We make plastic and metal components for toy brands, with our own toolroom, component lines and hand assembly. We now want a complete product of our own: a remote-controlled six-legged walking toy robot for children from three years.

1. Volume: 200,000 sets a year, each a robot and its hand remote.
2. Cost: at most US$6.00 a set ex works, without cells.
3. Walking: forward and back on its six legs, at 25 mm/s or more on a hard floor.
4. Dancing: the upper body turns at least 12° to each side, and the arms swing at least 12° each way, opposite to each other.
5. Show: a large-headed, friendly figure with lit eyes and smile, a lit chest, coloured light on the floor beneath it, and music.
6. Remote: keys for forward, back, dance and music, working at 3 m in line of sight. At most 140 × 45 × 28 mm, for a small hand.
7. Robot size: within 180 × 180 mm in plan and 200 mm high, at any point of its step.
8. Mass: at most 550 g for the set with cells.
9. Supply: 4.5 V in the robot, from standard cells that any shop sells, for two hours of play.
10. Battery covers: opened only with a tool, and their screws stay in the covers (IEC 62115).
11. Rough play: a child will hold the legs, twist the body and force the arms while it runs. It must then carry on without repair.
12. Safety: a 136 N press from above, or a 70 N pull in any direction on a limb, must not break anything or free a small part.
13. Use: indoors, on dry floors and tables.

# The design

**What the brief comes down to**

The robot will weigh about 0.4 kg, so walking loads are small: 4 N in all. Children set the sizes. A 136 N press with only three feet down puts (136 + 4) / 3 = 47 N on a foot. The cost limit sets the layout.

**Decisions**

1. **One motor works everything.** A second motor would allow steering, but adds a motor, a gear train and a driver. At US$6.00 I spend that money on lights and sound. Legs, waist and arms all take their motion from one pair of cranks.

2. **Two carriers walk six legs.** Six separate leg cranks would need six timed shafts. Instead, two acetal plates each hold three alternate legs. They ride on eccentrics of 2.5 mm throw, half a turn apart, on two parallel crankshafts. One tripod pushes while the other returns.

3. **The leg multiplies the stroke.** A carrier moves 5 mm. From knee to floor is 51 mm, and from knee to lower link pin 17.6 mm, so the foot moves about 14.5 mm. At 1.5 turns a second, two tripods give 2 × 14.5 × 1.5 = 43 mm/s. The speed needs no larger throw, and each further millimetre would add about 6 mm to the span of the front and rear legs, which is already about 162 mm at full stride.

4. **Gearing is four 3 to 1 stages, 81 to 1.** The 130-size motor runs at 12,500 × 4.5 / 6 = 9,375 rpm unloaded; 90 rpm at the crank needs 7,290 rpm. Lifting the robot takes 4 N × 2.5 mm = 10 mN·m. I allow 40 mN·m at the crank for friction, waist and arms. With two thirds of the torque getting through, the motor must give 40 / (81 × 0.66) = 0.75 mN·m. Module 0.5 keeps the train narrow, and the motor lies across its top, inside the torso.

5. **Every forced joint gives.**
   - Legs: a sprung face ratchet in the third wheel slips at an estimated 80 mN·m at the crank. It sits ahead of the pinion that drives both crank gears, so the legs keep their timing.
   - Waist: a torsion spring couples the driving link to the lever. Its preload is 151 N·mm/rad × 0.38 rad = 58 N·mm, or about 52 mN·m at the torso in mid-swing. Swinging the torso takes about 0.24 kg × (0.03 m)² × 23 rad/s² = 5 mN·m. Stops in the deck's rim take the rest at 16 to 17°.
   - Shoulders: a sprung cam with four V lobes holds each arm. An arm of 12 g at 35 mm needs 4 mN·m; the cam holds about 15 before friction.

6. **The torso hangs on a small pivot.** Resting on the deck's rim, 2.4 N × 0.3 × 36 mm = 26 mN·m of friction would use half of what the waist spring passes before it opens. On a 3 mm pivot with a 5.2 mm seat it is under 2 mN·m. Under a hard press the torso sinks about 0.6 mm; its two waist stops then land on the deck and spare the pivot.

7. **Waist and arms follow the step.** A pin on the lower carrier rocks the waist link at 10 mm from its pivot, 14° each way. The lever's ball, 25.5 mm up, turns the torso 15°. A T-shaped rocker fixed to the gearbox then pushes the two shoulder forks opposite ways, 16° each. No further drive crosses the waist.

8. **Steel goes where the feet bear.** The lower link is a cantilever 22 mm long on an upright pin. At 47 N the pin sees 1,030 N·mm: 245 MPa at 3.5 mm diameter, but 670 MPa at 2.5 mm, which would bend it. The carrier pins are therefore 3.5 mm; the hinge pins, held at both ends, are 2.5 mm.

9. **Cells: three AA and two AAA.** Motor, chest and floor lamps and speaker peaks draw about 0.42 A; the face's lamps are still to be added, and two hours allow somewhat less than 0.85 A, as cells yield less at higher currents. AA cells of some 1.7 Ah last four hours; AAA cells of 0.7 Ah fall short of two. C cells would add 126 g and pass the mass limit. In the remote, AA cells would add 4 mm to its 24.6 mm and pass 28 mm.

10. **Infrared, not radio.** Line of sight is allowed, and infrared needs little more than an emitter and a receiver module. The receiver looks out through a tab on the brow.

11. **Head and torso are one pair of shells.** The head need not turn, so a separate one would only add moulds and a joint. The seam runs down the middle, and windows and grooves in the shells trap face, chest, brow and battery tray without screws of their own. Visor, mask and light box stack their 1.1 mm flanges in one groove.

**How the pieces are made**

- All plastic pieces are injection moulded; 200,000 sets a year pay for the moulds. Most faces along the pull get draft.
- ABS for shells, chassis, gearbox, arms and legs, with 2 mm walls in head, torso and leg shells. PC for visor, light box, lenses and hands.
- Acetal for carriers, knuckles, shoulder levers and most gears. Nylon for eccentrics, lower links, rocker, waist parts and the clutch wheel, so that most sliding pairs are unlike plastics. All run greased in plain bores; dry indoor use needs no seals.
- Pins, crankshafts and gear shafts are cold headed from wire and nickel plated.
- Cell contacts are stamped; springs are wound.
- Bought: motor, speaker, switches, infrared parts, connectors, clips, screws and cells. Boards are FR4; their lamps and chips aren't in the model yet.

**Wires across a turning waist**

- Motor and projector leads cross the waist in a slack loop. A 1.7 mm slot under the motor grips them, two 0.9 mm wires abreast.
- A duct on the projector cup takes the lamp leads past the moving carriers.
- Each kind of circuit has its own connector series, so no plug fits a socket of another kind. The two identical lamp boards share a series.

**Assembly and service**

1. Lay motor, gears, clutch and rocker in the right gearbox half; screw on the left half.
2. Add the upper carrier with its eccentrics, then the lower; push the hexagon crankshafts through and clip them. Fit waist link, spring and lever.
3. Lower the bowl over the drive, pin on the lower links, stand the knuckles, with their upper links pinned on, in it and screw down the deck.
4. Pin on the inner legs, screw on their shells and hang the projector underneath.
5. Fit ears and arms to the body shells. Lay face, chest, brow, tray, speaker and switch in the left shell with the chassis, plug in the leads and close with four screws from the right.
6. Load the cells and close the hatch.
7. For the remote, lay the keys and the board in the front, add the back with its contacts, close with three screws, load the cells and fit the door.

Users open only the two battery covers. For repair, the four body screws open the torso.

**Check against the brief**

| Target | Verdict |
|---|---|
| 200,000 sets a year | Processes chosen for it; line capacity to be confirmed |
| Indoor use | Suits dry floors only, as nothing is sealed; grip to be tested |
| Cost | Not costed; one motor, infrared and shared pieces serve it. Parts, moulds and assembly time must be priced before release |
| 25 mm/s | 43 mm/s by calculation, or 28.5 if play at the side feet takes 5 mm of each stroke; slip will cost some more. To be tested |
| Waist and arms, 12° | Met by geometry: 15° and 16°; what play takes off is to be tested |
| Lights and music | Light box, lenses, lamp boards and speaker are drawn; lamps and sound circuit must still be designed, then brightness and loudness tested |
| Remote keys and size | Met: four keys; 123 × 41 × 25 mm |
| 3 m range | To be tested |
| 180 × 180 × 200 mm | Met: about 162 mm at full stride, 181 mm high |
| 550 g | About 450 g estimated; to be weighed |
| 4.5 V, two hours | Voltage met: 3 × 1.5 V; about four hours calculated without the face's lamps, to be tested |
| Battery covers | Met: necked captive cross-head screws, whose 2.3 mm threads can't slip through the covers' 1.9 mm holes |
| Rough play | To be tested. An arm forced past 45° settles a quarter turn on and must be turned back by hand |
| 136 N press | Not shown yet. The carrier arms, with 47 N × 33.5 mm = 1,570 N·mm at the hip bearings, must be calculated, then the robot tested |
| 70 N pull | To be tested. Sideways at the hand, 70 N × 40 mm on an 8.4 mm forearm neck (58 mm³, if its two halves act as one) would give 48 MPa, above ABS's 40 or so; it would bear an estimated 58 N. The neck is therefore 12 mm, with a 5 mm core: 164 mm³ and 17 MPa on the same terms, which leaves room for some slip between the halves. At the barrels' tips, 49 mm out, it is 21 MPa. That slip and the shoulder's stub and lever are still to be calculated. Before the arm moulds are released, the neck must pass this pull on test together with the shoulder behind it. Legs to be tested once the rear carrier arms are strengthened |

I accept one more weak spot: the robot can't steer, which the brief doesn't ask. Two others stay open. Side feet have an estimated 2.5 mm of play each way; if the walk proves too slow, the legs' bores must be tighter. A hard pull on a leg may leave a small permanent set in a rear carrier arm; that arm needs a deeper section, sized for 70 N at the foot.

design.py (build123d, millimetres) builds the pieces and their assembly, and ends with product, the parts list, where each made piece names the folder of its shop programs. Its other words: bodies: what moves as one, the first standing still; joins: how the copies of a body hold; joints: a tree, each at 0 in the pose drawn; holds_by: the pair that keeps a setting, or hand, or load; stops: copies that meet at the end of a range; loops: pins that close a linkage; couples: gears, screws, belts and cables; followers: pushed along until they touch; cables: drawn only; order: each copy with the way it comes from, and how far; show: about six seconds of the product at work; along: threaded on before the wire is fixed; beside: lies by the product; yearly: how many are made in a year; spec: the ratings, loads, sizes and flows of such a product; drives: what moves each axis; balances: it walks, flies, swims or balances. Part 1 of 4:

FILE: design.py
import functools
import math
from bisect import bisect
from itertools import accumulate

from build123d import *


# ---------------------------------------------------------------- general
SHELL = 2  # wall of head, torso and legs
WALL = 1.6
RIB = 1.2
PLAY = 0.2  # between mouldings that run on each other
GATE_FLAT = 0.4  # sinks a gate mark that lies in a seat
PILOT, CLEAR, WELL_D, BOSS_D, WELL_BOSS_D, SPIGOT, FLOOR = 1.85, 2.5, 4.9, 4.7, 7, 1, 1.4  # round the 2.3 mm tapping screws
PIN_D, PIN_L, PIN_HEAD_D, PIN_HEAD_H, PIN_KNURL = 2.5, 13.5, 4.2, 0.8, 2.6
HUB_PIN_D, HUB_PIN_HEAD_D, HUB_PIN_HEAD_H, HUB_PIN_KNURL = 3.5, 5.6, 1.1, 4.5  # the carriers' pins, which bear the feet's load
PIN_GRIP, PIN_RUN = PIN_D - 0.03, PIN_D + 0.1  # bores on the pins' knurls, and running on them
HUB_GRIP, HUB_RUN = HUB_PIN_D - 0.03, HUB_PIN_D + 0.1
CAPTIVE_L, CAPTIVE_THREAD, CAPTIVE_NECK_D, CAPTIVE_HOLE = 10, 4.3, 1.6, 1.9  # the battery covers' screws stay in them (IEC 62115)
LIP_H, LIP_IN, LIP_PLAY, LEAD_IN = 1.2, 0.9, 0.08, 0.4  # the step in the seams, and the chamfer of sockets
SHAFT_D, SHAFT_GRIP, SHAFT_RUN = 2, 1.96, 2.14  # the gears' shafts, the bores on their knurls, and those that run on them

# ---------------------------------------------------------------- head and torso: the face looks along -y, the robot's left is +x
HEAD_ROWS = [  # y, half width, chin, widest line, crown, flat below, flat above
    (-52, 47, 106.2, 135, 163.8, 18, 18.5),
    (-42, 47, 106.1, 135, 164.1, 18, 18.5),
    (-32, 46.2, 106, 134.6, 166.2, 16, 15.5),
    (-21, 45.2, 105.3, 134, 170.6, 13, 11),
    (-9, 44.6, 104, 133.3, 175, 10, 7),
    (4, 44.5, 103, 132.6, 177.2, 8, 5),
    (17, 43.9, 102.5, 132, 176.5, 6, 4.5),
    (28, 41, 104, 132, 173, 4, 4),
    (38, 35.2, 107.7, 132, 166.8, 2, 3),
    (45.5, 27.3, 113, 132, 159, 1, 2),
    (50.5, 18.6, 118.8, 132, 150.2, 0, 1),
    (53, 10.3, 124.6, 132, 142, 0, 0),
    (53.8, 5, 128.2, 132, 137, 0, 0)]
FACE_Y, FACE_Z, FACE_LEAN, FACE_R = -44.5, 135, 6, 370  # middle of the face rim, its lean and its curve in plan
VISOR_W, VISOR_H, RIM_DEPTH, FLANGE_T, FLANGE_LAP = 87.6, 51.4, 4.7, 1.1, 1
EYE_X, EYE_UP, EYE_D, EYE_GAP, STROKE = 20.6, 5, 21.4, 1.8, 2.6  # on the face, from its middle
VISOR_BACK, MASK_BACK = 0.5, 1.8  # behind the rim's curve
MOUTH_UP, MOUTH_D, MOUTH_END = -8.4, 20.6, -11.8
WAIST_R, WAIST_Z0, WAIST_Z1 = 38.5, 61, 69.5
WAIST_GAP = 0.55  # all round the deck's rim, which only guards the waist
PIVOT_Z, PIVOT_D, PIVOT_SEAT_D, PIVOT_H, BEAM_W, BEAM_H = 121, 3, 5.2, 3.2, 9, 6  # the torso hangs on this pivot, by a beam from each shell
JOURNAL_Z, WAIST_JOURNAL_D, YOKE_Y = 96.2, 16.4, (5.8, 11.5)  # and is centred on this journal, by a yoke from each shell
TORSO_R0, TORSO_R1, NECK_Z = 35.2, 31.4, 119
FLANK_W, FLANK_PROUD = 24, 1  # the raised panel under each shoulder
SHOULDER_Z, SHOULDER_X, SHOULDER_D = 98.5, 36, 23
SHOULDER_BORE, SHOULDER_SEAT_X = 8.2, 29.5
EAR_Z, EAR_X, EAR_D, EAR_H, EAR_CAP_D, EAR_CAP_H = 134, 37.5, 39, 10.8, 29, 4.8
EAR_PEAK = 10.5  # half the width at which the ring's peak leaves its circle
EAR_SEAT = 8.4  # of the cap in the ring
EAR_SOCKET_W, EAR_SOCKET_TOP, EAR_SOCKET_X = 9, 158.5, 34.5  # the notch above each ear
FIN = [(5.5, 15.5), (13, 11), (27.5, 27.5), (31, 35), (24, 33.5)]  # back and up from the left ear's middle
FIN_X, FIN_T = 3.8, 4
HATCH_HALF, HATCH_Y0, HATCH_Y1, HATCH_Y2 = 26, -31.8, 33, 43
CROWN_Y, CROWN_D, CROWN_H, CROWN_SLOT = 3.5, 35, 0.9, (22, 4.6, 2.2)
HATCH_SCREW_Y, HATCH_SEAT_Z, HATCH_TONGUE_X = 36.6, 159.5, 12
BROW_W, BROW_Y0, BROW_Y1, BROW_TOP, BROW_H = 8, -40.5, -33.3, 168.8, 6.3
BODY_SCREWS = [(-29.5, 153.5, 12), (43, 120, 0), (28.4, 72.6, 0), (-27, 111.8, 0)]  # y, z, x where the bosses meet
LIP_RUNS = [(40, 56, 135, 156), (26, 56, 101.5, 129), (28, 40, 63, 80.8), (-40, -34.6, 63, 68.6), (-36, -28, 100.5, 108.2)]  # y and z of each stretch of the seam's lip
BEZEL = [(0, 70.9), (24.3, 71.5), (26, 73.5), (26, 82), (8, 98.3), (0, 98.5)]  # x, z of its left half; top and bottom lean for draft
BEZEL_PROUD, BEZEL_EDGE, BEZEL_EDGE_H, BEZEL_BACK = 1.5, 2, 0.5, -21
LENS = [(14.8, 74.6), (14.8, 88), (7.3, 94.6)]
LENS_PITCH = 3.1
SPEAKER_Y, SPEAKER_Z, VENT_W, VENT_H, VENT_PITCH = 26.6, 91, 17, 2, 4
SWITCH_Y, SWITCH_Z = 42.9, 132

# ---------------------------------------------------------------- cells, contacts and boards
AA_D, AA_L, AAA_D, AAA_L = 14.3, 50.3, 10.3, 44.3  # IEC LR6 and LR03
AA_PITCH, AAA_PITCH = 14.9, 10.8
TRAY_Y, TRAY_Z, TRAY_H, TRAY_WALL, TRAY_WING = -23.8, 145.7, 10.8, 1.3, (-10, 24, 35.7)  # inside of its front wall and floor
CONTACT_T, CONTACT_W, CONTACT_H, CONTACT_CORNER, TAG_W, TAG_L, TAG_HOLE = 0.38, 8.6, 10.4, 0.6, 3.2, 5.2, 1.1
TAG_FOLD, TAG_FOLD_R = 0.95, 0.4  # from a contact's foot to where its tag is folded under the bay's floor
CELL_SPRING_D, CELL_SPRING_WIRE, CELL_SPRING_L, CELL_SPRING_FREE = 3.5, 0.35, 4.15, 7.4
DIMPLE_D, DIMPLE_H, DIMPLE_UP, BARB, BARB_UP = 1.5, 0.55, 6.2, 0.4, 2.8
BOARD_T, BOARD_CORNER = 1.2, 3
MAIN_BOARD, MAIN_BOARD_AT, MAIN_BOARD_HOLES = (64, 26), (0, -7, -15.5), 56  # in the face's frame
MAIN_SOCKETS = {"supply": (21, 6), "receiver": (7, 9.4), "speaker": (-26.5, 7.5), "motor": (-18.5, -9), "projector": (-9, -9.5), "chest": (17, -9)}  # on its back
CONNECTORS = {  # series, poles, pitch, the socket's length, width and height, height with the plug; no plug fits a socket of another circuit
    "supply": ("JST XH", 2, 2.5, 7.4, 5.75, 7, 9.8), "receiver": ("JST EH", 3, 2.5, 10, 3.8, 6, 8.1), "speaker": ("Molex PicoBlade", 2, 1.25, 4.25, 3.2, 4.2, 5.7),
    "motor": ("JST PH", 2, 2, 5.9, 4.5, 6, 8), "lamp": ("JST ZH", 2, 1.5, 4.5, 3.5, 4.5, 5.6)}
LEAD_D = 0.9
LAMP_BOARD, LAMP_HOLES, LAMP_PADS, LAMP_PAD_PITCH, CHEST_LAMP_Z = (44, 13), 38, (-8.5, -3.4), 3.6, 79.5

# ---------------------------------------------------------------- arms: x along the forearm, y up, z outward from the seam
ARM_X, DRUM_D, DRUM_IN, DRUM_OUT, DRUM_FACE_D = 44.7, 26, 8.4, 10, 18
FOREARM_DROP, WRIST, ARM_RAISE = 14.8, 46, 8.8  # ARM_RAISE: the forearm's angle at mid-swing
FOREARM = [(8.5, 4), (13, 7), (22, 10.6), (32, 12.6), (39, 13), (WRIST, 12.3)]  # along, radius
WRIST_LINES = (39.5, 42.5)
NECK_AT, NECK_D = (10.3, -10.8), 12.2
NECK_ROOT_D, NECK_CORE_D = 12, 5  # where the neck runs into the drum, and its hollow
ARM_SCREWS = [(29, -FOREARM_DROP), (-5.3, 4.3)]
HAND_D, HAND_H, BARREL_D, BARREL_R, BARREL_H = 21.4, 8.6, 5.4, 6.6, 13
HAND_FLANGE_D, HAND_FLANGE_X, HAND_FLATS = 22.9, 43.4, 10  # the flats keep the hand from turning
HAND_TURN, BARREL_TURN = {"left": 0, "right": 36}, 15
STUB_D, STUB_LIFT, SHOULDER_SHAFT_D = 4.85, 1.3, 7.9  # STUB_LIFT: how far the arm comes out before its washer stops
STUB_TAPER, STUB_BORE, DRUM_RIBS, DRUM_RIB_Z = 1.2, 5.6, 3, -3.5  # STUB_TAPER: degrees by which it thickens toward its root
CAM_LOBES, CAM_H, CAM_LAND = 4, 1.2, 3  # the V cam between arm and lever; CAM_LAND: degrees each side of a tip
SHOULDER_SPRING_D, SHOULDER_SPRING_WIRE, SHOULDER_SPRING_L, SHOULDER_SPRING_FREE = 6.6, 0.6, 6.5, 11.5
ROCKER_R, ROCKER_UP, BALL_D, BALL_NECK_D, FORK_X, FORK_T = 18.6, 16.5, 4, 2.9, 16.8, 3

# ---------------------------------------------------------------- legs: x across, y up the leg from the ankle groove, z outward
LEG_CROWN = [(-19, 8.5), (-15.5, 13.2), (-9.5, 17.4), (0, 21), (10, 23.6), (20, 24.8), (30, 24.2), (37.5, 21), (41.3, 16), (43, 10), (43.4, 3)]
LEG_SIDE = [(-19, 7.8), (-8, 9.6), (4, 11.2), (18, 12.5), (32, 13), (45, 12.6)]  # y, half width at the open edge
LEG_SIDE_DRAFT, LEG_CROWN_DROP, LEG_EDGE_R = 4, 4.8, 1.5
LEG_TOP = [(34.5, -1), (37.2, 2.5), (37.6, 10.8), (46, 11.3)]  # y, z of the notch for the upper link
LEG_END = [(-13, -1), (-15.6, 14)]
SHIELD = [(7.2, 31), (6.6, 20), (1.6, 9.5)]  # x, y of its half
SHIELD_RIM, RELIEF, ANKLE_GROOVE, CHEVRON_W, CHEVRON_YS = 1.9, 0.7, 1.5, 11, (-8, -12.5)
FOOT_Y, FOOT_Z, FOOT_R, FOOT_W = -11.1, 5.9, 7, 11.6
LEG_PIN_Z, LOWER_PIN_Y, KNEE_Y, LEG_SCREW_Y, LEG_SEAT_Z = 14.5, 15.2, 32.8, 3, 9.4
EYE_W, EYE_R, FORK_W, LINK_H = 8, 2.9, 13.2, 5
EYE_PLAY, LINK_FLANGE, LINK_GUSSET_L = 0.1, 2, 11
HIP_R, HIP_Z, KNUCKLE_L, UPPER_LINK_L, LOWER_LINK_L, LOWER_LINK_Z, CARRIER_R = 30, 51, 6.5, 21, 22, 34.5, 41.5
KNUCKLE_HALF, KNUCKLE_PIN_D, KNUCKLE_BORE, KNUCKLE_LEAD, HUB_D, HUB_H = 5.3, 3.2, 3.35, 0.6, 7.4, 8
LEGS = {"front": 0, "left front": 60, "left rear": 120, "rear": 180, "right rear": 240, "right front": 300}  # degrees from straight ahead

# ---------------------------------------------------------------- chassis and projector
BOWL_R0, BOWL_Z0, BOWL_R1, DECK_Z, BOWL_FLOOR_Z = 28.6, 35, 33.5, 62.9, 42.8
HIP_WINDOW, HIP_BOSS_D = 17, 6
DRIVE_WAY = [(9.3, 22.3), (9.3, 20.5), (17.2, 20.5), (17.2, 12.2), (24.6, 12.2), (26.6, 9)]  # a quarter of the opening that passes over the drive
DECK_R, DECK_T, DECK_RIM_Z, DECK_GAP_W, WAIST_STOP_W = 36.3, 1.8, 67.2, 22.6, 2
POST_ANGLES, POST_R, POST_D, POST_END_Z = (30, 150, 210, 330), 26.6, 4.6, 23.5
DECK_SCREW_R = 29.8
CUP_R, CUP_Z0, CUP_Z1, DOME_R, DOME_Z = 17.6, 17.5, 22.5, 15, 12
DOME_WALL, LENSLET_R, LENSLET_H, LENSLET_RINGS = 1.3, 3.6, 1.1, ((0, 1), (5.2, 6), (9.9, 12))  # radius and count of each ring
DUCT_X, DUCT_Y, DUCT_W, DUCT_FLOOR_Z, DUCT_TOP = -23.4, -LAMP_PADS[1], 1.7, 19.8, 44  # the way of the projector's leads, which squeezes them

# ---------------------------------------------------------------- gearbox: x across the chassis, places as (y, z)
MODULE, PINION, WHEEL, SHIFT, BACKLASH, TIP_CUT, TIP_ADD = 0.5, 12, 36, 0.3, 0.04, 0.02, 0.05  # four stages of 3 to 1
STAGE = MODULE * (PINION + WHEEL) / 2 + 0.05  # centre distance
CRANK_Y, CRANK_Z, THROW = STAGE * math.cos(math.radians(30)), 54, 2.5
CLUTCH_AT, SECOND_AT, FIRST_AT, MOTOR_AT = (0, CRANK_Z + STAGE / 2), (CRANK_Y, CRANK_Z + STAGE), (0, CRANK_Z + 1.5 * STAGE), (0, CRANK_Z + 2.5 * STAGE)
CASE_IN, CASE_OUT, CASE_WALL, GEAR_ROOM_R = 7.4, 9, 1.5, 9.9
CASE_SCREWS = [(-13.8, 69), (13.8, 79), (0, 46)]
LUG_X, LUG_Y = 2.3, 24.6
WIRE_CLAMP_Y, WIRE_CLAMP_W, WIRE_CLAMP_H = -4.5, 1.7, 2.6  # a slot under the motor that squeezes two pairs of wires
CRANK_GEAR_X, CLUTCH_X, SECOND_X, FIRST_X, MOTOR_X, COLLAR_X = -7.1, -2.4, -2.4, 1.2, 2, 5.2  # near faces
CRANK_GEAR_W, MOTOR_PINION_W, PINION_W, WHEEL_W, CLUTCH_WHEEL_W, SHAFT_L = 3.5, 3.3, 3.6, 2, 2.2, 18
TIMING_D, TIMING_R = 1.8, 4.8  # a pin through the case and this hole times each crank gear
RATCHET_D, RATCHET_H, RATCHET_W, RATCHET_TEETH, RATCHET_FLANK = 8.4, 0.5, 1.1, 6, 40
CLUTCH_SPRING_D, CLUTCH_SPRING_WIRE, CLUTCH_SPRING_FREE = 4.8, 0.5, 6.8
HEX_AF, HEX_PRESS, HEX_LEAD, JOURNAL_D, CRANK_TAIL_D, CRANK_TAIL_L, CRANK_PLAY = 2.5, 2.46, 0.6, 4.7, 2.36, 1.5, 0.3
CLIP_GROOVE, CLIP_D, CLIP_T = 1.9, 4.5, 0.5  # DIN 6799
GEAR_KNURL, CLUTCH_KNURL = (0.8, 3.1), (4, 7)  # from the shaft's middle
ECCENTRIC_D, ECCENTRIC_HUB, STRAP_R, CHEEK_T, UPPER_CHEEK_X, LOWER_CHEEK_X = 10.4, 0.3, 7, 3, 9.3, 12.7
UPPER_PLATE = [(5.9, -41.5), (6.2, -24), (9.5, -18.5), (12.3, -17.7), (12.3, 9.6), (28.2, 9.5), (38.9, 15.6), (33, 25.9), (18.6, 17.7), (12.3, 17.7)]  # its left half
UPPER_RIBS = [((4.9, -41.4), (4.9, -16)), ((0, -16), (11.5, -16)), ((38.3, 16.5), (28, 10.6)), ((28.2, 10.6), (11.3, 10.6)), ((33.4, 24.9), (18.8, 16.6)), ((19, 16.6), (11.3, 16.6)),
              ((12.2, 10), (12.2, 17.2))]  # under it
UPPER_BRIDGE = [(12.5, 0), (15.5, 0.9), (17.5, 1.8), (17.55, 0)]  # y and height of the bar on it that ties the cheeks behind the gearbox
UPPER_GUSSET, UPPER_GUSSET_Y = [(12, 0), (12, 2.8), (16.7, 1.2), (16.8, 0)], (15.3, 17.4)  # x and height of the rib from a cheek onto its rear arm
LOWER_PLATE = [(12.6, -9), (12.6, -13.6), (16.2, -14.6), (34, -24.1), (37.9, -17.4), (17, 0), (15.7, 0), (15.7, 4.2), (10.6, 4.2), (9.6, 20), (6, 28), (3.9, 41.5)]
LOWER_RIBS = [((34.4, -21.6), (14.2, -11.5)), ((35.9, -19), (17.5, -9.8)), ((1.5, 40), (3.6, 10.5))]  # under it
UPPER_PLATE_T, LOWER_PLATE_T, CARRIER_BOSS_D, CARRIER_BOSS_H, CARRIER_RIB_W, UPPER_RIB_H, LOWER_RIB_H = 2.5, 3.4, 7.5, 5.8, 1.8, 4.5, 2.3
LEVER_Z, LINK_X, LINK_T, LEVER_T, LEVER_SHORT, LEVER_LONG, LEVER_BALL_X, LEVER_PIVOT_D, LEVER_PIN_D = 64, 16.4, 1.8, 2, 10, 25.5, 23, 4.4, 3
WAIST_SPRING_R, WAIST_SPRING_WIRE, WAIST_SPRING_PITCH, WAIST_SPRING_TURNS, WAIST_SPRING_LEG, WAIST_SPRING_FREE = 4.25, 1, 1.02, 2.5, 12.5, 22  # FREE: degrees of preload
LINK_LUG, LEVER_LUG = (6.6, 8.2), (9.6, 11.2)  # between the spring's legs, from the pivot
STEM_W, STEM_FOOT_W, STEM_T, STEM_Z, STEM_FOOT_H, STEM_HELD, STEM_PLAY = 9, 12, 2.4, 93.6, 3.5, 8, 0.05  # the rocker's stem

# ---------------------------------------------------------------- remote: x across, y from tail to nose, z toward the keys
REMOTE_OUTLINE = [(0, 0), (9.1, 1.7), (15, 8), (18, 18), (19.5, 38.5), (20.3, 57), (18.9, 73), (17.3, 88), (18.4, 99.5), (19.3, 109), (16, 117.5), (8.6, 122), (0, 123)]
REMOTE_FRONT = [(0, 0), (0.25, 3.6), (1.5, 6.5), (4, 8.2), (7.5, 8.9)]  # inset, height
REMOTE_BACK = [(0, 0), (0.2, 4.4), (0.8, 8.8), (2.6, 12.6), (6, 14)]
KEYS = {"forward": (0, 103.6, 21), "dance": (-8, 85.8, 7.7), "music": (8, 85.8, 7.7), "back": (0, 70.3, 14)}  # x, y, diameter
KEY_DISH_D, KEY_TOP = 27, 10.6
KEY_FLANGE_Z, KEY_FLANGE, KEY_PLAY = 4.75, 1, 0.3  # KEY_PLAY: under the collar, so that no switch is held down
REMOTE_PANEL = [(0, 80), (9.6, 77), (16, 66.3), (17.4, 51.4), (16.3, 32), (14.1, 15), (12.3, 8.6)]  # the line round the grip
BAY_Y, BAY_Z, DOOR_Y, DOOR_T, DOOR_SCREW_Y, DOOR_SEAT_Z, DOOR_TONGUE_X = 10.6, -1.7, 7, 1.5, 65.4, -10.6, 5.6
REMOTE_SCREWS = [(-11.5, 114.1), (11.5, 114.1), (0, 4.2)]
REMOTE_BOARD, REMOTE_BOARD_Z, EMITTER_Y = (28.8, 62, 117.3), -1.45, 117.6  # width, from y, to y
REMOTE_PADS, REMOTE_RIB_Y, REMOTE_WALL, REMOTE_LIP_IN, REMOTE_LIP_H = (11.4, 72), 94, 1.8, 1, 1
REMOTE_AT, REMOTE_TURN = (168, 25, 0), -42

# ---------------------------------------------------------------- bought parts, to their makers' sizes
MOTOR_D, MOTOR_FLATS, MOTOR_L, MOTOR_CAP, MOTOR_TABS, MOTOR_SHAFT_L, MOTOR_BOSS_D, MOTOR_BOSS_H = 20.1, 15.1, 25, 5, 3, 9, 6.1, 1.6  # size 130
MOTOR_TAB_X = 6.6
SPEAKER_D, SPEAKER_H, SPEAKER_RIM, SPEAKER_GASKET, SPEAKER_TAG_Y = 28, 5, 2, 0.6, -8.9
SWITCH_L, SWITCH_W, SWITCH_H, SWITCH_LEVER, SWITCH_TRAVEL, SWITCH_PINS = 12.7, 6.9, 8, (4, 3, 4), 4, 4.7
TACT_W, TACT_H, TACT_BODY_H, TACT_BUTTON_D, TACT_TRAVEL = 6, 5, 3.5, 3.5, 0.25
RECEIVER, RECEIVER_BODY_T, RECEIVER_PITCH = (5, 4.8, 6.95), 2.8, 2.54  # Minicast package, over its lens

FACE = Plane((0, FACE_Y, FACE_Z), x_dir=(1, 0, 0), z_dir=(0, -math.cos(math.radians(FACE_LEAN)), -math.sin(math.radians(FACE_LEAN))))  # z looks out of the face
ACROSS = Plane.YZ  # sketches in (y, z), built along x
AHEAD = Plane.XZ  # sketches in (x, z), built along -y
ON_BASE = (Align.CENTER, Align.CENTER, Align.MIN)
CUT = Mode.SUBTRACT


# ================================================================ shapes that many pieces use
def slope(degrees):
    return math.tan(math.radians(degrees))


def polar(radius, degrees):
    return radius * math.cos(math.radians(degrees)), radius * math.sin(math.radians(degrees))


def round_chassis(radius, degrees):
    """A place in plan, so many degrees to the left of straight ahead."""
    return polar(radius, degrees - 90)


def both_sides(half):
    """A closed outline from its half on +x."""
    return half + [(-x, y) for x, y in half[::-1] if x]


def grown(points, by):
    """A polygon with each side moved outward."""
    sides = list(zip(points, points[1:] + points[:1]))
    way = math.copysign(1, sum(a[0] * b[1] - b[0] * a[1] for a, b in sides))
    normals = [Vector(b[1] - a[1], a[0] - b[0]).normalized() * way for a, b in sides]
    moves = [(m + n) * (by / (1 + m.dot(n))) for m, n in zip(normals[-1:] + normals, normals)]
    return [(x + move.X, y + move.Y) for (x, y), move in zip(points, moves)]


def prism(points, root, tip, plane=Plane.XY, draft=0.6):
    """A polygon at height tip, which grows by its draft toward root."""
    low = [plane.from_local_coords((*p, root)) for p in grown(points, abs(tip - root) * slope(draft))]
    high = [plane.from_local_coords((*p, tip)) for p in points]
    walls = [[low[k - 1], low[k], high[k], high[k - 1]] for k in range(len(points))]
    return Solid(Shell([Face(Wire.make_polygon(corners)) for corners in (low, high, *walls)])).fix()


def slab(x0, x1, y0, y1, root, tip, plane=Plane.XY, draft=0.6):
    """A rib, pad or pocket: a rectangle at height tip, which grows by its draft toward root."""
    return prism([(x0, y0), (x1, y0), (x1, y1), (x0, y1)], root, tip, plane, draft)


def two_way(points, low, parting, high, plane=Plane.XY, draft=0.6):
    """A polygon at the parting, which shrinks by its draft toward low and toward high."""
    below, above = (prism(grown(points, -abs(end - parting) * slope(draft)), parting, end, plane, draft) for end in (low, high))
    return below + above


def peg(d, root, tip, at=(0, 0), plane=Plane.XY, draft=0.6):
    """A boss or a cored hole: d across at height tip, and wider by its draft toward root."""
    base = Plane(plane.from_local_coords((*at, root)), x_dir=plane.x_dir, z_dir=plane.z_dir * math.copysign(1, tip - root))
    h = abs(tip - root)
    return Solid.make_cone(d / 2 + h * slope(draft), d / 2, h, base) if draft else Solid.make_cylinder(d / 2, h, base)


def hole(d, start, end, at=(0, 0), plane=Plane.XY):
    """A hole that a straight core pin makes."""
    return peg(d, start, end, at, plane, 0)


def pilot(mouth, floor, at=(0, 0), plane=Plane.XY):
    """The tapered hole in which a screw cuts its thread."""
    return peg(PILOT - 2 * abs(floor - mouth) * slope(0.55), mouth, floor, at, plane, 0.55)


def buttress(width, at, degrees, root, tip, plane=Plane.XY):
    """Fills the wedge between a boss and the wall that lies so many degrees from it."""
    return slab(0, 9, -width / 2, width / 2, root, tip, Plane(plane.location * Pos(*at) * Rot(0, 0, degrees)))


def lead_in(d, mouth, way, at=(0, 0), plane=Plane.XY, size=LEAD_IN):
    """The chamfer at the mouth of a hole that runs on along way (1 or -1)."""
    return peg(d - 0.1, mouth, mouth + way * (size + 0.05), at, plane, 45)


def screw_well(at, seam, outside, plane=Plane.XY, boss=BOSS_D):
    """What a screw needs in the piece that it clamps: a chamfered socket for the other piece's boss at seam, a floor, and a well that opens at outside."""
    way = math.copysign(1, outside - seam)
    floor = seam + way * SPIGOT
    return [hole(boss + 0.15, seam - way, floor, at, plane), hole(CLEAR, seam, floor + way * 2, at, plane), peg(WELL_D, outside, floor + way * FLOOR, at, plane), lead_in(boss + 0.15, seam, way, at, plane)]


def captive_bore(mouth, way, at):
    """For a cover's screw: the thread comes out of the pilot into a wider bore before it reaches the cover, and turns idle there."""
    idle = mouth + way * (CAPTIVE_L - CAPTIVE_THREAD - FLOOR)
    return [peg(CLEAR - 0.05, mouth, idle, at, draft=0.55), pilot(idle, idle + way * (CAPTIVE_THREAD + 0.8), at)]


def rib_between(start, end, width, root, tip):
    """An upright rib between two places in plan."""
    run = Vector(end) - Vector(start)
    return slab(0, run.length, -width / 2, width / 2, root, tip, Plane((*start, 0), x_dir=run, z_dir=(0, 0, 1)))


def ratchet_teeth(more=0.0):
    """The clutch's wedges, on a ring that stands on z = 0, larger by more; they drive both ways and ride up under overload."""
    foot, inner = RATCHET_H / slope(RATCHET_FLANK) + 0.3 + more, RATCHET_D / 2 - RATCHET_W - more
    wedge = prism([(-foot, 0), (foot, 0), (0.3 + more, RATCHET_H + more), (-0.3 - more, RATCHET_H + more)], inner, RATCHET_D / 2 - 0.2 + more, ACROSS, 0)
    return [Rot(0, 0, 360 * k / RATCHET_TEETH) * wedge for k in range(RATCHET_TEETH)]


def gate_flat(radius):
    """What is cut from a round piece at +x, where its gate sits."""
    return slab(radius - GATE_FLAT, radius + 1, -10, 10, -30, 30, draft=0)


def turned(profile):
    """A ring or disc about z, from its section in (radius, z)."""
    with BuildPart() as ring:
        with BuildSketch(Plane.XZ):
            Polygon(*profile, align=None)
        revolve(axis=Axis.Z)
    return ring.part


def common(a, b):
    """What two solids share."""
    with BuildPart() as shared:
        add(a)
        add(b, mode=Mode.INTERSECT)
    return shared.part


def mirrored(piece, plane=Plane.XY):
    with BuildPart() as image:
        add(piece)
        mirror(about=plane, mode=Mode.REPLACE)
    return image.part


def less(a, *tools):
    """A solid less some others."""
    with BuildPart() as rest:
        add(a)
        add(list(tools), mode=CUT)
    return rest.part


# ================================================================ the skin, from which the shells are cut
def head_section(y, half, chin, mid, crown, flat_below, flat_above):
    """The left half of the head across y: a flat at chin and crown that leans by the draft, and a quarter ellipse from each to the widest line."""
    lean, fine = slope(1.5), []
    for high, flat, way in ((crown - mid, flat_above, 1), (chin - mid, flat_below, -1)):
        quarter = [(flat * k / 20, high) for k in range(20 if flat else 0)]
        quarter += [(flat + (half - flat) * math.sin(k * math.pi / 200), high * math.cos(k * math.pi / 200)) for k in range(101)]
        quarter = [Vector(x, y, mid + z * (1 - lean * x / abs(high))) for x, z in quarter]
        fine += quarter if way > 0 else quarter[-2::-1]
    run = [0, *accumulate((b - a).length for a, b in zip(fine, fine[1:]))]
    spots = [(bisect(run, s := run[-1] * k / 14) - 1, s) for k in range(1, 14)]
    points = [fine[0], *(fine[i] + (fine[i + 1] - fine[i]) * ((s - run[i]) / (run[i + 1] - run[i])) for i, s in spots), fine[-1]]
    ways = [Vector(way, 0, -lean).normalized() * (run[-1] / 14) for way in (1, -1)]
    return Wire([Edge.make_spline(points, ways, parameters=list(range(15)), scale=False), Edge.make_line(fine[-1], fine[0])])


@functools.cache
def head_body(inset=0.0):
    """The left half of the head, smaller all round by inset."""
    rows = []
    for k, (y, half, chin, mid, crown, below, above) in enumerate(HEAD_ROWS):
        a, b = HEAD_ROWS[max(k - 1, 0)], HEAD_ROWS[min(k + 1, len(HEAD_ROWS) - 1)]
        fall = math.atan2((a[1] - b[1] + a[4] - b[4]) / 2, b[0] - a[0])
        across, back = inset * math.cos(fall), inset * math.sin(fall)
        rows.append((y - back, half - across, chin + across, mid, crown - across, below, above))
    return Solid.make_loft([head_section(*row) for row in rows])


@functools.cache
def torso_body(inset=0.0, rim=True):
    """The left half of the torso, smaller all round by inset; the faces of the waist rim slope for draft."""
    thin = min(inset, WALL)
    outer, foot, neck, step = WAIST_R - thin, TORSO_R0 - inset, TORSO_R1 - inset, WAIST_Z1 + 0.2
    with BuildPart() as torso:
        with BuildSketch(ACROSS):
            with BuildLine():
                lower = [(0, WAIST_Z0 + 0.8 * thin - 1.5), (outer, WAIST_Z0 + 0.8 * thin + 0.1), (outer, step - thin - 0.3)] if rim else [(0, step - 1), (foot, step - 1)]
                Polyline((neck, NECK_Z), (0, NECK_Z), *lower, *[(foot, step - thin)] * (rim and inset > 0), (foot, step))
                ThreePointArc((foot, step), (neck + 0.8, 94), (neck, NECK_Z))
            make_face()
            if rim and not inset:
                fillet(vertices().filter_by(lambda corner: corner.X > WAIST_R - 0.1), 0.8)
        revolve(axis=-Axis.Z, revolution_arc=180)
    return torso.part


def face_front(back=0.0):
    """All that lies in front of the face's curve, set back by so much; in the face's frame."""
    with BuildPart() as front:
        with BuildSketch(Plane.XZ):
            with BuildLine():
                edge = math.sqrt(FACE_R ** 2 - 60 ** 2) - FACE_R - back
                ThreePointArc((-60, edge), (0, -back), (60, edge))
                Polyline((60, edge), (60, 30), (-60, 30), (-60, edge))
            make_face()
        extrude(amount=45, both=True)
    return front.part


def visor_outline(more, root, tip, draft=0.0):
    """The visor's outline, larger by more, from root to tip in the face's frame. Its long sides swell by the body shells' draft."""
    def wire(z, extra):
        r, x = VISOR_H / 2 + extra, (VISOR_W - VISOR_H) / 2
        top, right, left = r + x * slope(1), (x + r, 0, z), (-x - r, 0, z)
        upper, lower = ([(-x, way * r, z), (0, way * top, z), (x, way * r, z)] for way in (1, -1))
        lines = [Edge.make_line(a, b) for side in (upper, lower) for a, b in zip(side, side[1:])]
        return Wire([*lines, Edge.make_three_point_arc(upper[2], right, lower[2]), Edge.make_three_point_arc(lower[0], left, upper[0])])

    if draft:
        return Solid.make_loft([wire(root, more + abs(tip - root) * slope(draft)), wire(tip, more)], ruled=True)
    return Solid.extrude(Face(wire(root, more)), (0, 0, tip - root))


@functools.cache
def leg_body(inset=0.0):
    """The leg shell's outside, smaller by inset: a crowned face between two drafted flanks."""
    def crown(x, drop):
        points = []
        for k, (y, z) in enumerate(LEG_CROWN):
            (y0, z0), (y1, z1) = LEG_CROWN[max(k - 1, 0)], LEG_CROWN[min(k + 1, len(LEG_CROWN) - 1)]
            points.append(Vector(x, y, z) + Vector(0, z1 - z0, y0 - y1).normalized() * drop)
        low = [Vector(x, points[-1].Y + 0.5, -3), Vector(x, points[0].Y - 3, -3)]
        return Wire([Edge.make_spline(points, parameters=list(range(len(points)))), *(Edge.make_line(a, b) for a, b in zip([points[-1], *low], [*low, points[0]]))])

    def outline(z):
        left, right = ([Vector(side * (half - inset - z * slope(LEG_SIDE_DRAFT)), y, z) for y, half in LEG_SIDE] for side in (1, -1))
        return Wire([Edge.make_spline(left), Edge.make_line(left[-1], right[-1]), Edge.make_spline(right), Edge.make_line(right[0], left[0])])

    edge = LEG_CROWN_DROP + inset * 1.15
    return common(Solid.make_loft([crown(-14, edge), crown(0, inset), crown(14, edge)]), Solid.make_loft([outline(-1 if inset else 0), outline(27)], ruled=True))


def forearm_body(points, lines=()):
    """A solid about the forearm's axis, through points (along, radius), with V grooves at lines."""
    with BuildPart() as forearm:
        with BuildSketch(Plane.XY.shift_origin((0, -FOREARM_DROP, 0))):
            with BuildLine():
                flank = Spline(*points)
                Polyline(points[-1], (points[-1][0] + 0.8, 0), (points[0][0] - 1.5, 0), points[0])
            make_face()
            for x in lines:
                r = min((flank @ (k / 200) for k in range(201)), key=lambda p: abs(p.X - x)).Y
                Polygon((x, r - 0.3), (x + 0.7, r + 0.4), (x - 0.7, r + 0.4), align=None, mode=CUT)
        revolve(axis=Axis((0, -FOREARM_DROP, 0), (1, 0, 0)))
    return forearm.part


def drum_body(inset=0.0):
    """The shoulder drum, smaller by inset."""
    r, face = DRUM_D / 2 - inset, DRUM_FACE_D / 2 - inset / 2
    return turned([(0, inset - DRUM_IN), (r - 1.2, inset - DRUM_IN), (r - 0.2, inset - DRUM_IN + 1), (r, 0), (r - 0.15, 5.5 - inset / 2), (face, DRUM_OUT - inset), (0, DRUM_OUT - inset)])


def remote_outline(inset, z):
    """The remote's outline at height z, smaller by inset."""
    edge = Edge.make_spline([Vector(x, y, z) for x, y in REMOTE_OUTLINE], [Vector(1, 0, 0), Vector(-1, 0, 0)], scale=False)
    half = [edge @ (k / 22) + (edge % (k / 22)).cross(Vector(0, 0, -1)) * inset for k in range(23)]
    ring = half + [Vector(-point.X, point.Y, z) for point in half[-2:0:-1]]
    ways = [((ring[k - 43] - ring[k - 1]) * 8 - ring[k - 42] + ring[k - 2]) / 12 for k in range(44)]
    return Wire([Edge.make_spline(ring, ways, periodic=True, parameters=list(range(45)), scale=False)])


@functools.cache
def remote_body(side, inset=0.0):
    """The remote's front (side 1) or back (side -1), smaller by inset."""
    rows = REMOTE_FRONT if side > 0 else REMOTE_BACK
    sections = []
    for k, (across, high) in enumerate(rows):
        a, b = rows[max(k - 1, 0)], rows[min(k + 1, len(rows) - 1)]
        lean = math.atan2(b[0] - a[0], b[1] - a[1]) if k else 0
        sections.append(remote_outline(across + inset * math.cos(lean), side * (high - inset * math.sin(lean))))
    return Solid.make_loft(sections)


# ================================================================ body shells, and what sits in them
STACK_BACK = RIM_DEPTH + 3 * FLANGE_T  # visor, mask and light box lie flange on flange behind the rim
BAY_L = AA_L + CELL_SPRING_L + DIMPLE_H + 2 * CONTACT_T
WAIST_BALL_Z = LEVER_Z + LEVER_LONG
TAG_BEND_L = math.pi / 2 * (TAG_FOLD_R + CONTACT_T / 2)


def hatch_outline(more, low, high):
    """The hatch in plan, larger by more; its front edge is swept back by the body shells' draft."""
    with BuildPart() as outline:
        with BuildSketch(Plane.XY.offset(low)):
            with BuildLine():
                x, front = HATCH_HALF + more, HATCH_Y0 - more
                Polyline((-x, HATCH_Y1 + more), (-x, front + 0.6), (0, front), (x, front + 0.6), (x, HATCH_Y1 + more))
                for way in (1, -1):
                    ThreePointArc((way * x, HATCH_Y1 + more), (way * 14, HATCH_Y2 - 3 + more), (0, HATCH_Y2 + more))
            make_face()
        extrude(amount=high - low)
    return outline.part


def body_openings():
    """The windows that the seam runs through, which the core forms: visor, hatch, brow, chest, waist, vents and switch."""
    half_brow = BROW_W / 2 + 0.1
    return [
        FACE * visor_outline(0.1, -RIM_DEPTH - 1, 12),
        hatch_outline(0.1, 152, 195),
        slab(BROW_Y0 - 0.1, BROW_Y1 + 0.1, 160, 195, -1, half_brow, ACROSS),
        prism(grown(both_sides(BEZEL), 0.1), -BEZEL_BACK - 0.05, 60, AHEAD, 0),
        hole(2 * (BOWL_R1 + WAIST_GAP), WAIST_Z0 - 1.6, WAIST_Z0 + 3),
        *(slab(SPEAKER_Y + 2, 45, z - VENT_H / 2, z + VENT_H / 2, -1, VENT_W / 2, ACROSS) for z in (SPEAKER_Z + k * VENT_PITCH for k in range(-2, 3))),
        slab(SWITCH_Y + SWITCH_H, 70, SWITCH_Z - 2, SWITCH_Z + 2, -1, (SWITCH_LEVER[0] + SWITCH_TRAVEL + 1) / 2, ACROSS)]


@functools.cache
def body_outside():
    """Head and torso as one solid, left half."""
    with BuildPart() as outside:
        add([head_body(), torso_body()])
        add(common(torso_body(-FLANK_PROUD, False), slab(-FLANK_W / 2, FLANK_W / 2, WAIST_Z0, SHOULDER_Z, 25, 40, ACROSS, 2)))
        add(peg(SHOULDER_D, 24, SHOULDER_X, (0, SHOULDER_Z), ACROSS, 1))
        add(FACE * face_front(), mode=CUT)
        add(peg(EAR_D + 0.4, 50, EAR_X, (0, EAR_Z), ACROSS, 1), mode=CUT)  # seat of the ear
        add(slab(-EAR_SOCKET_W / 2, EAR_SOCKET_W / 2, EAR_Z + EAR_D / 2 - 3, EAR_SOCKET_TOP, 50, EAR_SOCKET_X, ACROSS, 1), mode=CUT)
    return outside.part


def speaker_cradle():
    """Two ribs with a flared groove for the speaker's rim."""
    r, front, back = SPEAKER_D / 2 + 0.1, SPEAKER_Y + 0.03, SPEAKER_Y - SPEAKER_GASKET - 0.65
    groove = turned([(0, back - 3), (r - 1.7, back - 3), (r - 1.6, back - 0.5), (r, back), (r, front), (r - 1.6, front + 0.5), (r - 1.7, front + 8), (0, front + 8)])
    return [less(slab(back - RIB, 34, z - WALL / 2, z + WALL / 2, 25, 9, ACROSS), Pos(0, 0, SPEAKER_Z) * Rot(-90, 0, 0) * groove) for z in (SPEAKER_Z - 6, SPEAKER_Z + 6)]


def waist_bearings():
    """A beam whose end lies on the pivot's seat, and a yoke whose two prongs pass the shoulder lever and reach round the journal; both are greased"""
    half, (near, far), root = BEAM_W / 2, YOKE_Y, EAR_X - 1
    beam = [slab(-half, half, PIVOT_Z, PIVOT_Z + WALL, root, 0, ACROSS, 0.55), *(slab(way * (half - RIB), way * half, PIVOT_Z, PIVOT_Z + BEAM_H, root, 0, ACROSS, 0.55) for way in (1, -1))]
    ramp = prism([(-1, PIVOT_Z - 1), (2, PIVOT_Z - 1), (0.9, PIVOT_Z), (-1, PIVOT_Z + 1)], -BEAM_W, BEAM_W, AHEAD, 0)
    prongs = [slab(way * near, way * far, JOURNAL_Z - WALL / 2, JOURNAL_Z + WALL / 2, root, 0, ACROSS, 0.55) for way in (1, -1)]
    return [less(beam[0].fuse(*beam[1:]), ramp, hole(PIVOT_D + PLAY, PIVOT_Z - 1, PIVOT_Z + 3)), *(less(prong, hole(WAIST_JOURNAL_D + PLAY, JOURNAL_Z - 2, JOURNAL_Z + 2)) for prong in prongs)]


@functools.cache
def body_room():
    """The room inside a body shell, less the seats and ribs that both shells have."""
    wing_y0, wing_y1, wing_x = TRAY_WING
    wing_z = TRAY_Z - TRAY_WALL
    switch_top, switch_end = SWITCH_W / 2 + 0.1, SWITCH_L / 2 + 0.1
    with BuildPart() as room:
        add([head_body(SHELL), torso_body(SHELL), peg(SHOULDER_D - 2 * WALL, 24, SHOULDER_X - WALL, (0, SHOULDER_Z), ACROSS, 1)])
        add(FACE * Pos(0, -0.45, 0) * visor_outline(FLANGE_LAP - 0.15, -STACK_BACK - 0.25, 0))
        add(FACE * slab(-4.5, 3.5, -STACK_BACK - 0.6, 1 - RIM_DEPTH, 38, VISOR_W / 2 + FLANGE_LAP + 0.45, ACROSS))  # room for the flanges' gate marks
        # face rim, and the gusset behind the three flanges
        add(FACE * prism([(-1, 0.55 - RIM_DEPTH), (50, 0.02 - RIM_DEPTH), (50, 15), (-1, 15)], -40, 40, Plane.XZ, 0), mode=CUT)
        add(FACE * slab(-40, 40, -STACK_BACK - 0.27 - RIB, -STACK_BACK - 0.27, 50, 38, ACROSS), mode=CUT)
        # floor of the ear's seat and of its notch
        add(peg(EAR_D + 0.4 + 2 * WALL, 50, EAR_X - WALL, (0, EAR_Z), ACROSS, 1), mode=CUT)
        add(slab(-EAR_SOCKET_W / 2 - WALL, EAR_SOCKET_W / 2 + WALL, EAR_Z + EAR_D / 2 - 3 - WALL, EAR_SOCKET_TOP + WALL, 50, EAR_SOCKET_X - WALL, ACROSS, 1), mode=CUT)
        # flared socket for the battery tray's wing
        add(less(slab(wing_y0 - 0.1 - RIB, wing_y1 + 0.1 + RIB, wing_z - 0.05 - RIB, TRAY_Z + 0.15 + RIB, 44, wing_x - 4.5, ACROSS),
                 slab(wing_y0, wing_y1, wing_z + 0.04, TRAY_Z + 0.06, 28, 45, ACROSS, 0.55), slab(wing_y0, wing_y1, wing_z + 0.04, TRAY_Z + 0.06, wing_x - 4.6, wing_x - 3.2, ACROSS, 28)), mode=CUT)
        # shoulder bearing, stop behind the chest bezel, speaker cradle
        add(peg(SHOULDER_BORE + 2 * WALL, SHOULDER_X, SHOULDER_SEAT_X, (0, SHOULDER_Z), ACROSS), mode=CUT)
        add(slab(BEZEL_BACK + 0.15, BEZEL_BACK + 0.15 + RIB, 73, 82, 30, 23, ACROSS), mode=CUT)
        add(speaker_cradle(), mode=CUT)
        # bearings of the waist, and its stop, in a gap of the deck's rim
        add(waist_bearings(), mode=CUT)
        add(slab(-WAIST_STOP_W / 2, WAIST_STOP_W / 2, DECK_Z + DECK_T + 0.6, WAIST_Z1, 38, DECK_R - 2.6, ACROSS), mode=CUT)
        # pocket for the slide switch
        pocket = slab(SWITCH_Y - 0.1, 60, SWITCH_Z - switch_top, SWITCH_Z + switch_top, 0, 32, ACROSS, 0.6)
        add(less(slab(SWITCH_Y - 0.5 - RIB, 60, SWITCH_Z - switch_top - 0.4 - RIB, SWITCH_Z + switch_top + 0.4 + RIB, 32, SWITCH_PINS + 0.8, ACROSS), pocket), mode=CUT)
        add(slab(SWITCH_Y - 1, 60, SWITCH_Z - RIB / 2, SWITCH_Z + RIB / 2, 32, switch_end, ACROSS), mode=CUT)
    return room.part


def body_shell(bosses):
    """A body shell as the left one lies, with its own bosses and ribs."""
    with BuildPart() as shell:
        add(body_outside())
        add(less(body_room(), *bosses), mode=CUT)
        add([less(opening, *bosses[:1]) for opening in body_openings()], mode=CUT)
        add([peg(SHOULDER_BORE, SHOULDER_SEAT_X - 1, SHOULDER_X + 1, (0, SHOULDER_Z), ACROSS, 0.55), hole(CLEAR, 30, 40, (0, EAR_Z), ACROSS)], mode=CUT)
    return shell.part


def wall_behind(y, z):
    """Where a line across the body leaves the room, and the wall's normal there."""
    hits = [hit for body in (head_body(SHELL), torso_body(SHELL).solid()) for hit in body.find_intersection_points(Axis((0, y, z), (1, 0, 0)))]
    return max(hits, key=lambda hit: hit[0].X, default=(Vector(), Vector()))


def body_buttresses(d):
    """Tie the screws' bosses, d across, to the wall where it comes near them."""
    ties = []
    for y, z, _ in BODY_SCREWS:
        toward = Vector(*list(wall_behind(y, z)[1])[1:]).normalized()
        start = wall_behind(*list(Vector(y, z) + toward * (d / 2 + 2))[:2])[0].X
        ties.append(buttress(d + 0.1, (y, z), math.degrees(math.atan2(toward.Y, toward.X)), 50, max(start, 1.5), ACROSS))
    return ties


def seam_face(solid):
    return max(solid.faces().filter_by(Plane.YZ).filter_by(lambda face: abs(face.center().X) < 0.001), key=lambda face: face.area)


def seam_step(inset, deep, end, start):
    """The inner part of the wall at the seam, from inset to deep under the skin, and from x = start to end."""
    def layer(by):
        return [Solid.extrude(Pos(start, 0, 0) * seam_face(body), (end - start, 0, 0)) for body in (head_body(by), torso_body(by))]

    with BuildPart() as step:
        add(layer(inset))
        add(layer(deep), mode=CUT)
    return step.part


def lip_runs(more):
    """Where the seam has its lip, between the windows; each run is longer by more."""
    return Compound([slab(y0 - more, y1 + more, z0 - more, z1 + more, 1, -3, ACROSS, 0) for y0, y1, z0, z1 in LIP_RUNS])


def make_body_shell_left():
    """Takes the screws, and has the lip of the seam and the two ribs between which the waist lever's ball runs."""
    gap = BALL_D / 2 + 0.05
    bosses = [peg(POST_D, 50, meet - SPIGOT, (y, z), ACROSS, 0.55) for y, z, meet in BODY_SCREWS]
    ribs = [slab(way * gap + way * 0.15, way * (gap + 0.15 + SHELL), WAIST_BALL_Z - 2.3, WAIST_BALL_Z + 2.6, 36, LEVER_BALL_X - 1.1, ACROSS, 0.55) for way in (1, -1)]
    with BuildPart() as shell:
        add(body_shell(bosses + body_buttresses(POST_D + 0.5) + ribs))
        add(common(seam_step(LIP_IN + LIP_PLAY, SHELL - 0.1, -LIP_H, 0), lip_runs(0)))
        add([peg(POST_D, 0.5, -SPIGOT, (y, z), ACROSS, 0) for y, z, meet in BODY_SCREWS if not meet])
        add([pilot(meet - SPIGOT, meet + 8, (y, z), ACROSS) for y, z, meet in BODY_SCREWS], mode=CUT)
    return shell.part


def make_body_shell_right():
    """Has the four screw wells, and the rebate for the lip."""
    sleeves = [peg(WELL_BOSS_D + 0.3, 50, -meet, (y, z), ACROSS) for y, z, meet in BODY_SCREWS]
    y, z, meet = BODY_SCREWS[0]
    with BuildPart() as shell:
        add(mirrored(body_shell(sleeves + body_buttresses(WELL_BOSS_D + 0.9)), ACROSS))
        add(common(seam_step(LIP_IN, SHELL + 0.2, -LIP_H - 0.1, 0.5), lip_runs(0.15)), mode=CUT)
        add(peg(WELL_BOSS_D, 0, meet, (y, z), ACROSS))  # the first reaches across the seam, under the hatch
        add([cut for y, z, meet in BODY_SCREWS for cut in screw_well((y, z), meet, -50, ACROSS, POST_D)], mode=CUT)
    return shell.part


def whole(half):
    """Both sides of what is given as its left half."""
    with BuildPart() as both:
        add(half)
        mirror(about=Plane.YZ)
    return both.part


def crown_layer(inset, region):
    """What the head, smaller by inset, has within region."""
    return common(whole(head_body(inset)), region)


def coin_slot(more=0.0):
    """The slot in the crown, larger by more."""
    length, width, depth = CROWN_SLOT
    with BuildPart() as slot:
        with BuildSketch(Plane((0, CROWN_Y, HEAD_ROWS[5][4] - depth - 0.6 - more), x_dir=(1, -1, 0), z_dir=(0, 0, 1))):
            SlotOverall(length + 2 * more, width + 2 * more)
        extrude(amount=6 + more, taper=-2)
    return slot.part

def make_hatch():
    """The battery door: a piece of the crown with its round boss and coin slot, two tongues in front, and behind a well whose narrow hole keeps the screw."""
    with BuildPart() as hatch:
        add(crown_layer(0, hatch_outline(-0.1, 150, 190)))
        add(crown_layer(-CROWN_H, peg(CROWN_D, 168, 180, (0, CROWN_Y), draft=3)))
        with BuildPart(mode=CUT):  # the hollow, less the ribs that hold the cells down
            add(crown_layer(SHELL, hatch_outline(1, 149, 190)))
            add([slab(-19, 19, y - RIB / 2, y + RIB / 2, 180, TRAY_Z + AA_D + 0.5) for y in (-13, 22)], mode=CUT)
            add([peg(WELL_BOSS_D, 175, HATCH_SEAT_Z, (0, HATCH_SCREW_Y)), coin_slot(WALL)], mode=CUT)
        with BuildSketch(*(ACROSS.offset(x) for x in (HATCH_TONGUE_X, -HATCH_TONGUE_X))):
            with Locations((HATCH_Y0, HEAD_ROWS[2][4] - SHELL)):
                Polygon((-3.2, -2.5), (3.3, -1.1), (3.4, 1.4), (0.3, 0.6), (0.3, -0.5), (-3.2, -1.35), align=None)
        extrude(amount=3, both=True)
        add([coin_slot(), peg(WELL_D, 175, HATCH_SEAT_Z + FLOOR, (0, HATCH_SCREW_Y)), hole(CAPTIVE_HOLE, 150, 170, (0, HATCH_SCREW_Y))], mode=CUT)
    return hatch.part


def contact_seats(pitch, count):
    """For each contact of a bay: its middle across the bay, its width, and the end (0 or 1) where it stands. The cells lie head to tail."""
    xs = [(k - (count - 1) / 2) * pitch for k in range(count)]
    bridges = [((a + b) / 2, pitch + CONTACT_W, (k + count) % 2) for k, (a, b) in enumerate(zip(xs, xs[1:]))]
    return bridges + [(xs[0], CONTACT_W, (count + 1) % 2), (xs[-1], CONTACT_W, 1)]


def contact_rails(pitch, count, y0, y1, floor, top):
    """The rails at both ends of a cell bay, and the slots in them into which the contacts are wedged."""
    rails, slots = [], []
    for x, w, end in contact_seats(pitch, count):
        wall, way = (y1, -1) if end else (y0, 1)
        for side in (1, -1):
            rails.append(slab(x + side * (w / 2 - 0.9), x + side * (w / 2 + 1.1), wall - way, wall + way * (CONTACT_T + 0.95), floor, top))
        slots.append(slab(x - w / 2 + 0.02, x + w / 2 - 0.02, wall, wall + way * (CONTACT_T + 0.02), top + (top - floor) / 10, floor, draft=0.55))
    return rails, slots


def tag_holes(pitch, count, y0, y1, floor, under):
    """Where the contacts' tags pass through a bay's floor."""
    ends = [(x, y1 if end else y0, -1 if end else 1) for x, _, end in contact_seats(pitch, count)]
    return [slab(x - TAG_W / 2 - 0.3, x + TAG_W / 2 + 0.3, wall, wall + way * 1.2, floor + (floor - under), under - (floor - under), draft=0) for x, wall, way in ends]


def make_battery_tray():
    """A bay for three AA cells (IEC LR6), with wings that the body shells grip and the boss for the hatch's screw."""
    half, y0, y1, top, under = 1.5 * AA_PITCH, TRAY_Y, TRAY_Y + BAY_L, TRAY_Z + TRAY_H, TRAY_Z - TRAY_WALL
    wing_y0, wing_y1, wing_x = TRAY_WING
    rails, slots = contact_rails(AA_PITCH, 3, y0, y1, TRAY_Z, top)
    with BuildPart() as tray:
        add(slab(-half - TRAY_WALL, half + TRAY_WALL, y0 - TRAY_WALL, y1 + TRAY_WALL, under, top))
        add(slab(-wing_x, wing_x, wing_y0, wing_y1, under, TRAY_Z, draft=0))
        add([peg(BOSS_D + 0.3, under, HATCH_SEAT_Z, (0, HATCH_SCREW_Y)), slab(-1.5, 1.5, y1 + 0.5, HATCH_SCREW_Y, under, top)])
        add(slab(-half, half, y0, y1, top + 1, TRAY_Z, draft=0.55), mode=CUT)
        add(rails)
        add([slab(x - 0.5, x + 0.5, y0 + 8, y1 - 8, TRAY_Z, TRAY_Z + 3.5, draft=3) for x in (AA_PITCH / 2, -AA_PITCH / 2)])
        add(slots + tag_holes(AA_PITCH, 3, y0, y1, TRAY_Z, under) + [*captive_bore(HATCH_SEAT_Z, -1, (0, HATCH_SCREW_Y)), peg(2.4, under, HATCH_SEAT_Z - CAPTIVE_L - 0.6, (0, HATCH_SCREW_Y))], mode=CUT)
    return tray.part


def barb(width):
    """The tooth on a contact's +x edge, which bites into the slot."""
    tip = width / 2 + 0.05
    return [(tip - BARB, BARB_UP - 1.6), (tip, BARB_UP), (tip - BARB, BARB_UP)]


def dimples(width):
    """One for each cell on a contact: the plus pole bears on it, or it centres the spring."""
    return [(x, DIMPLE_UP) for x in sorted({(width - CONTACT_W) / 2, (CONTACT_W - width) / 2})]


def contact_blank(width):
    """A cell contact in the flat; its foot lies along x, and its tag hangs under it."""
    tooth = barb(width)
    with BuildPart() as plate:
        with BuildSketch():
            with Locations((0, CONTACT_H / 2)):
                RectangleRounded(2 * tooth[0][0], CONTACT_H, CONTACT_CORNER)
            Polygon(*both_sides(tooth), align=None)
            with Locations((0, -TAG_L / 2 + 0.5)):
                RectangleRounded(TAG_W, TAG_L + 1, CONTACT_CORNER)
            with Locations((0, -TAG_L + TAG_W / 2)):
                Circle(TAG_HOLE / 2, mode=CUT)
        extrude(amount=CONTACT_T)
        for z, mode in ((CONTACT_T, Mode.ADD), (0, CUT)):
            add([peg(DIMPLE_D, z, z + DIMPLE_H, at, draft=45) for at in dimples(width)], mode=mode)
    return plate.part


def contact(width):
    """A contact as fitted: its tag is folded under the bay's floor, so that no cell lifts it out."""
    blank, fold = contact_blank(width), Axis((0, -TAG_FOLD, CONTACT_T + TAG_FOLD_R), (-1, 0, 0))
    with BuildPart() as fitted:
        add(split(blank, Plane.XZ.offset(TAG_FOLD), Keep.BOTTOM, mode=Mode.PRIVATE))
        with BuildSketch(Plane.XZ.offset(TAG_FOLD)):
            Rectangle(TAG_W, CONTACT_T, align=(Align.CENTER, Align.MIN))
        revolve(axis=fold, revolution_arc=90)
        add((Pos(0, TAG_BEND_L, 0) * split(blank, Plane.XZ.offset(TAG_FOLD + TAG_BEND_L), Keep.TOP, mode=Mode.PRIVATE)).rotate(fold, 90))
    return fitted.part


def make_cell_terminal():
    return contact(CONTACT_W)


def make_cell_bridge():
    return contact(AA_PITCH + CONTACT_W)


def make_remote_bridge():
    return contact(AAA_PITCH + CONTACT_W)


def coil(outer, wire, length):
    with BuildPart() as spring:
        Cylinder(outer / 2, length, align=ON_BASE)
        Cylinder(outer / 2 - wire, length, align=ON_BASE, mode=CUT)
    return spring.part


def make_cell_spring():
    return coil(CELL_SPRING_D, CELL_SPRING_WIRE, CELL_SPRING_L)


def make_receiver_window():
    """The tab on the brow: a hollow cap of infrared-clear plastic, with a flange under the shells' wall."""
    half, (w, t, _) = BROW_W / 2, RECEIVER
    middle, foot = (BROW_Y0 + BROW_Y1) / 2, BROW_TOP - BROW_H
    with BuildPart() as window:
        add(slab(-half + 0.1, half - 0.1, BROW_Y0 + 0.1, BROW_Y1 - 0.1, foot, BROW_TOP))
        fillet(window.faces().sort_by(Axis.Z)[-1].edges(), 0.6)
        add(common(slab(-half - 2, half + 2, BROW_Y0 + 2.4, BROW_Y1 - 0.04, foot - 1, foot + 2, draft=0), whole(head_body(SHELL + 0.03))))
        add(slab(-w / 2 - 0.08, w / 2 + 0.08, middle - t / 2 - 0.08, middle + t / 2 + 0.08, foot - 2, BROW_TOP - 1.1), mode=CUT)
    return window.part


def face_dish(more, back, flange):
    """A dish behind the face's curve, set back by so much, on a flange whose front lies at -flange."""
    with BuildPart() as dish:
        add(visor_outline(more - 0.1, -flange, 0, 1))
        add(face_front(back), mode=CUT)
        add(Pos(0, -0.45, 0) * visor_outline(FLANGE_LAP - 0.3, -flange - FLANGE_T, -flange))
    return dish.part


def make_visor():
    with BuildPart() as visor:
        add(face_dish(0, VISOR_BACK, RIM_DEPTH))
        add(less(visor_outline(-1.3, -RIM_DEPTH - 2, 0, 1), face_front(MASK_BACK - 0.1)), mode=CUT)
    return visor.part


def face_lines(more):
    """The two split rings and the smile, wider all round by more."""
    with BuildSketch() as lines:
        with Locations((0, MOUTH_UP)):
            Circle(MOUTH_D / 2 + more)
            Circle(MOUTH_D / 2 - STROKE - more, mode=CUT)
        with Locations((0, MOUTH_END + more)):
            Rectangle(30, 30, align=(Align.CENTER, Align.MIN), mode=CUT)
        with Locations((EYE_X, EYE_UP), (-EYE_X, EYE_UP)):
            Circle(EYE_D / 2 + more)
            Circle(EYE_D / 2 - STROKE - more, mode=CUT)
            Rectangle(EYE_D + 2, EYE_GAP - 2 * more, mode=CUT)
    return lines.sketch


def face_windows():
    with BuildPart() as windows:
        extrude(face_lines(0), amount=-12)
    return windows.part


def make_face_mask():
    """Black, close behind the visor; its windows let the eyes and the smile through"""
    with BuildPart() as mask:
        add(face_dish(-1.35, MASK_BACK, RIM_DEPTH + FLANGE_T))
        add(less(visor_outline(-2.6, -STACK_BACK, 0, 1), face_front(MASK_BACK + FLANGE_T)), mode=CUT)
        add(face_windows(), mode=CUT)
    return mask.part
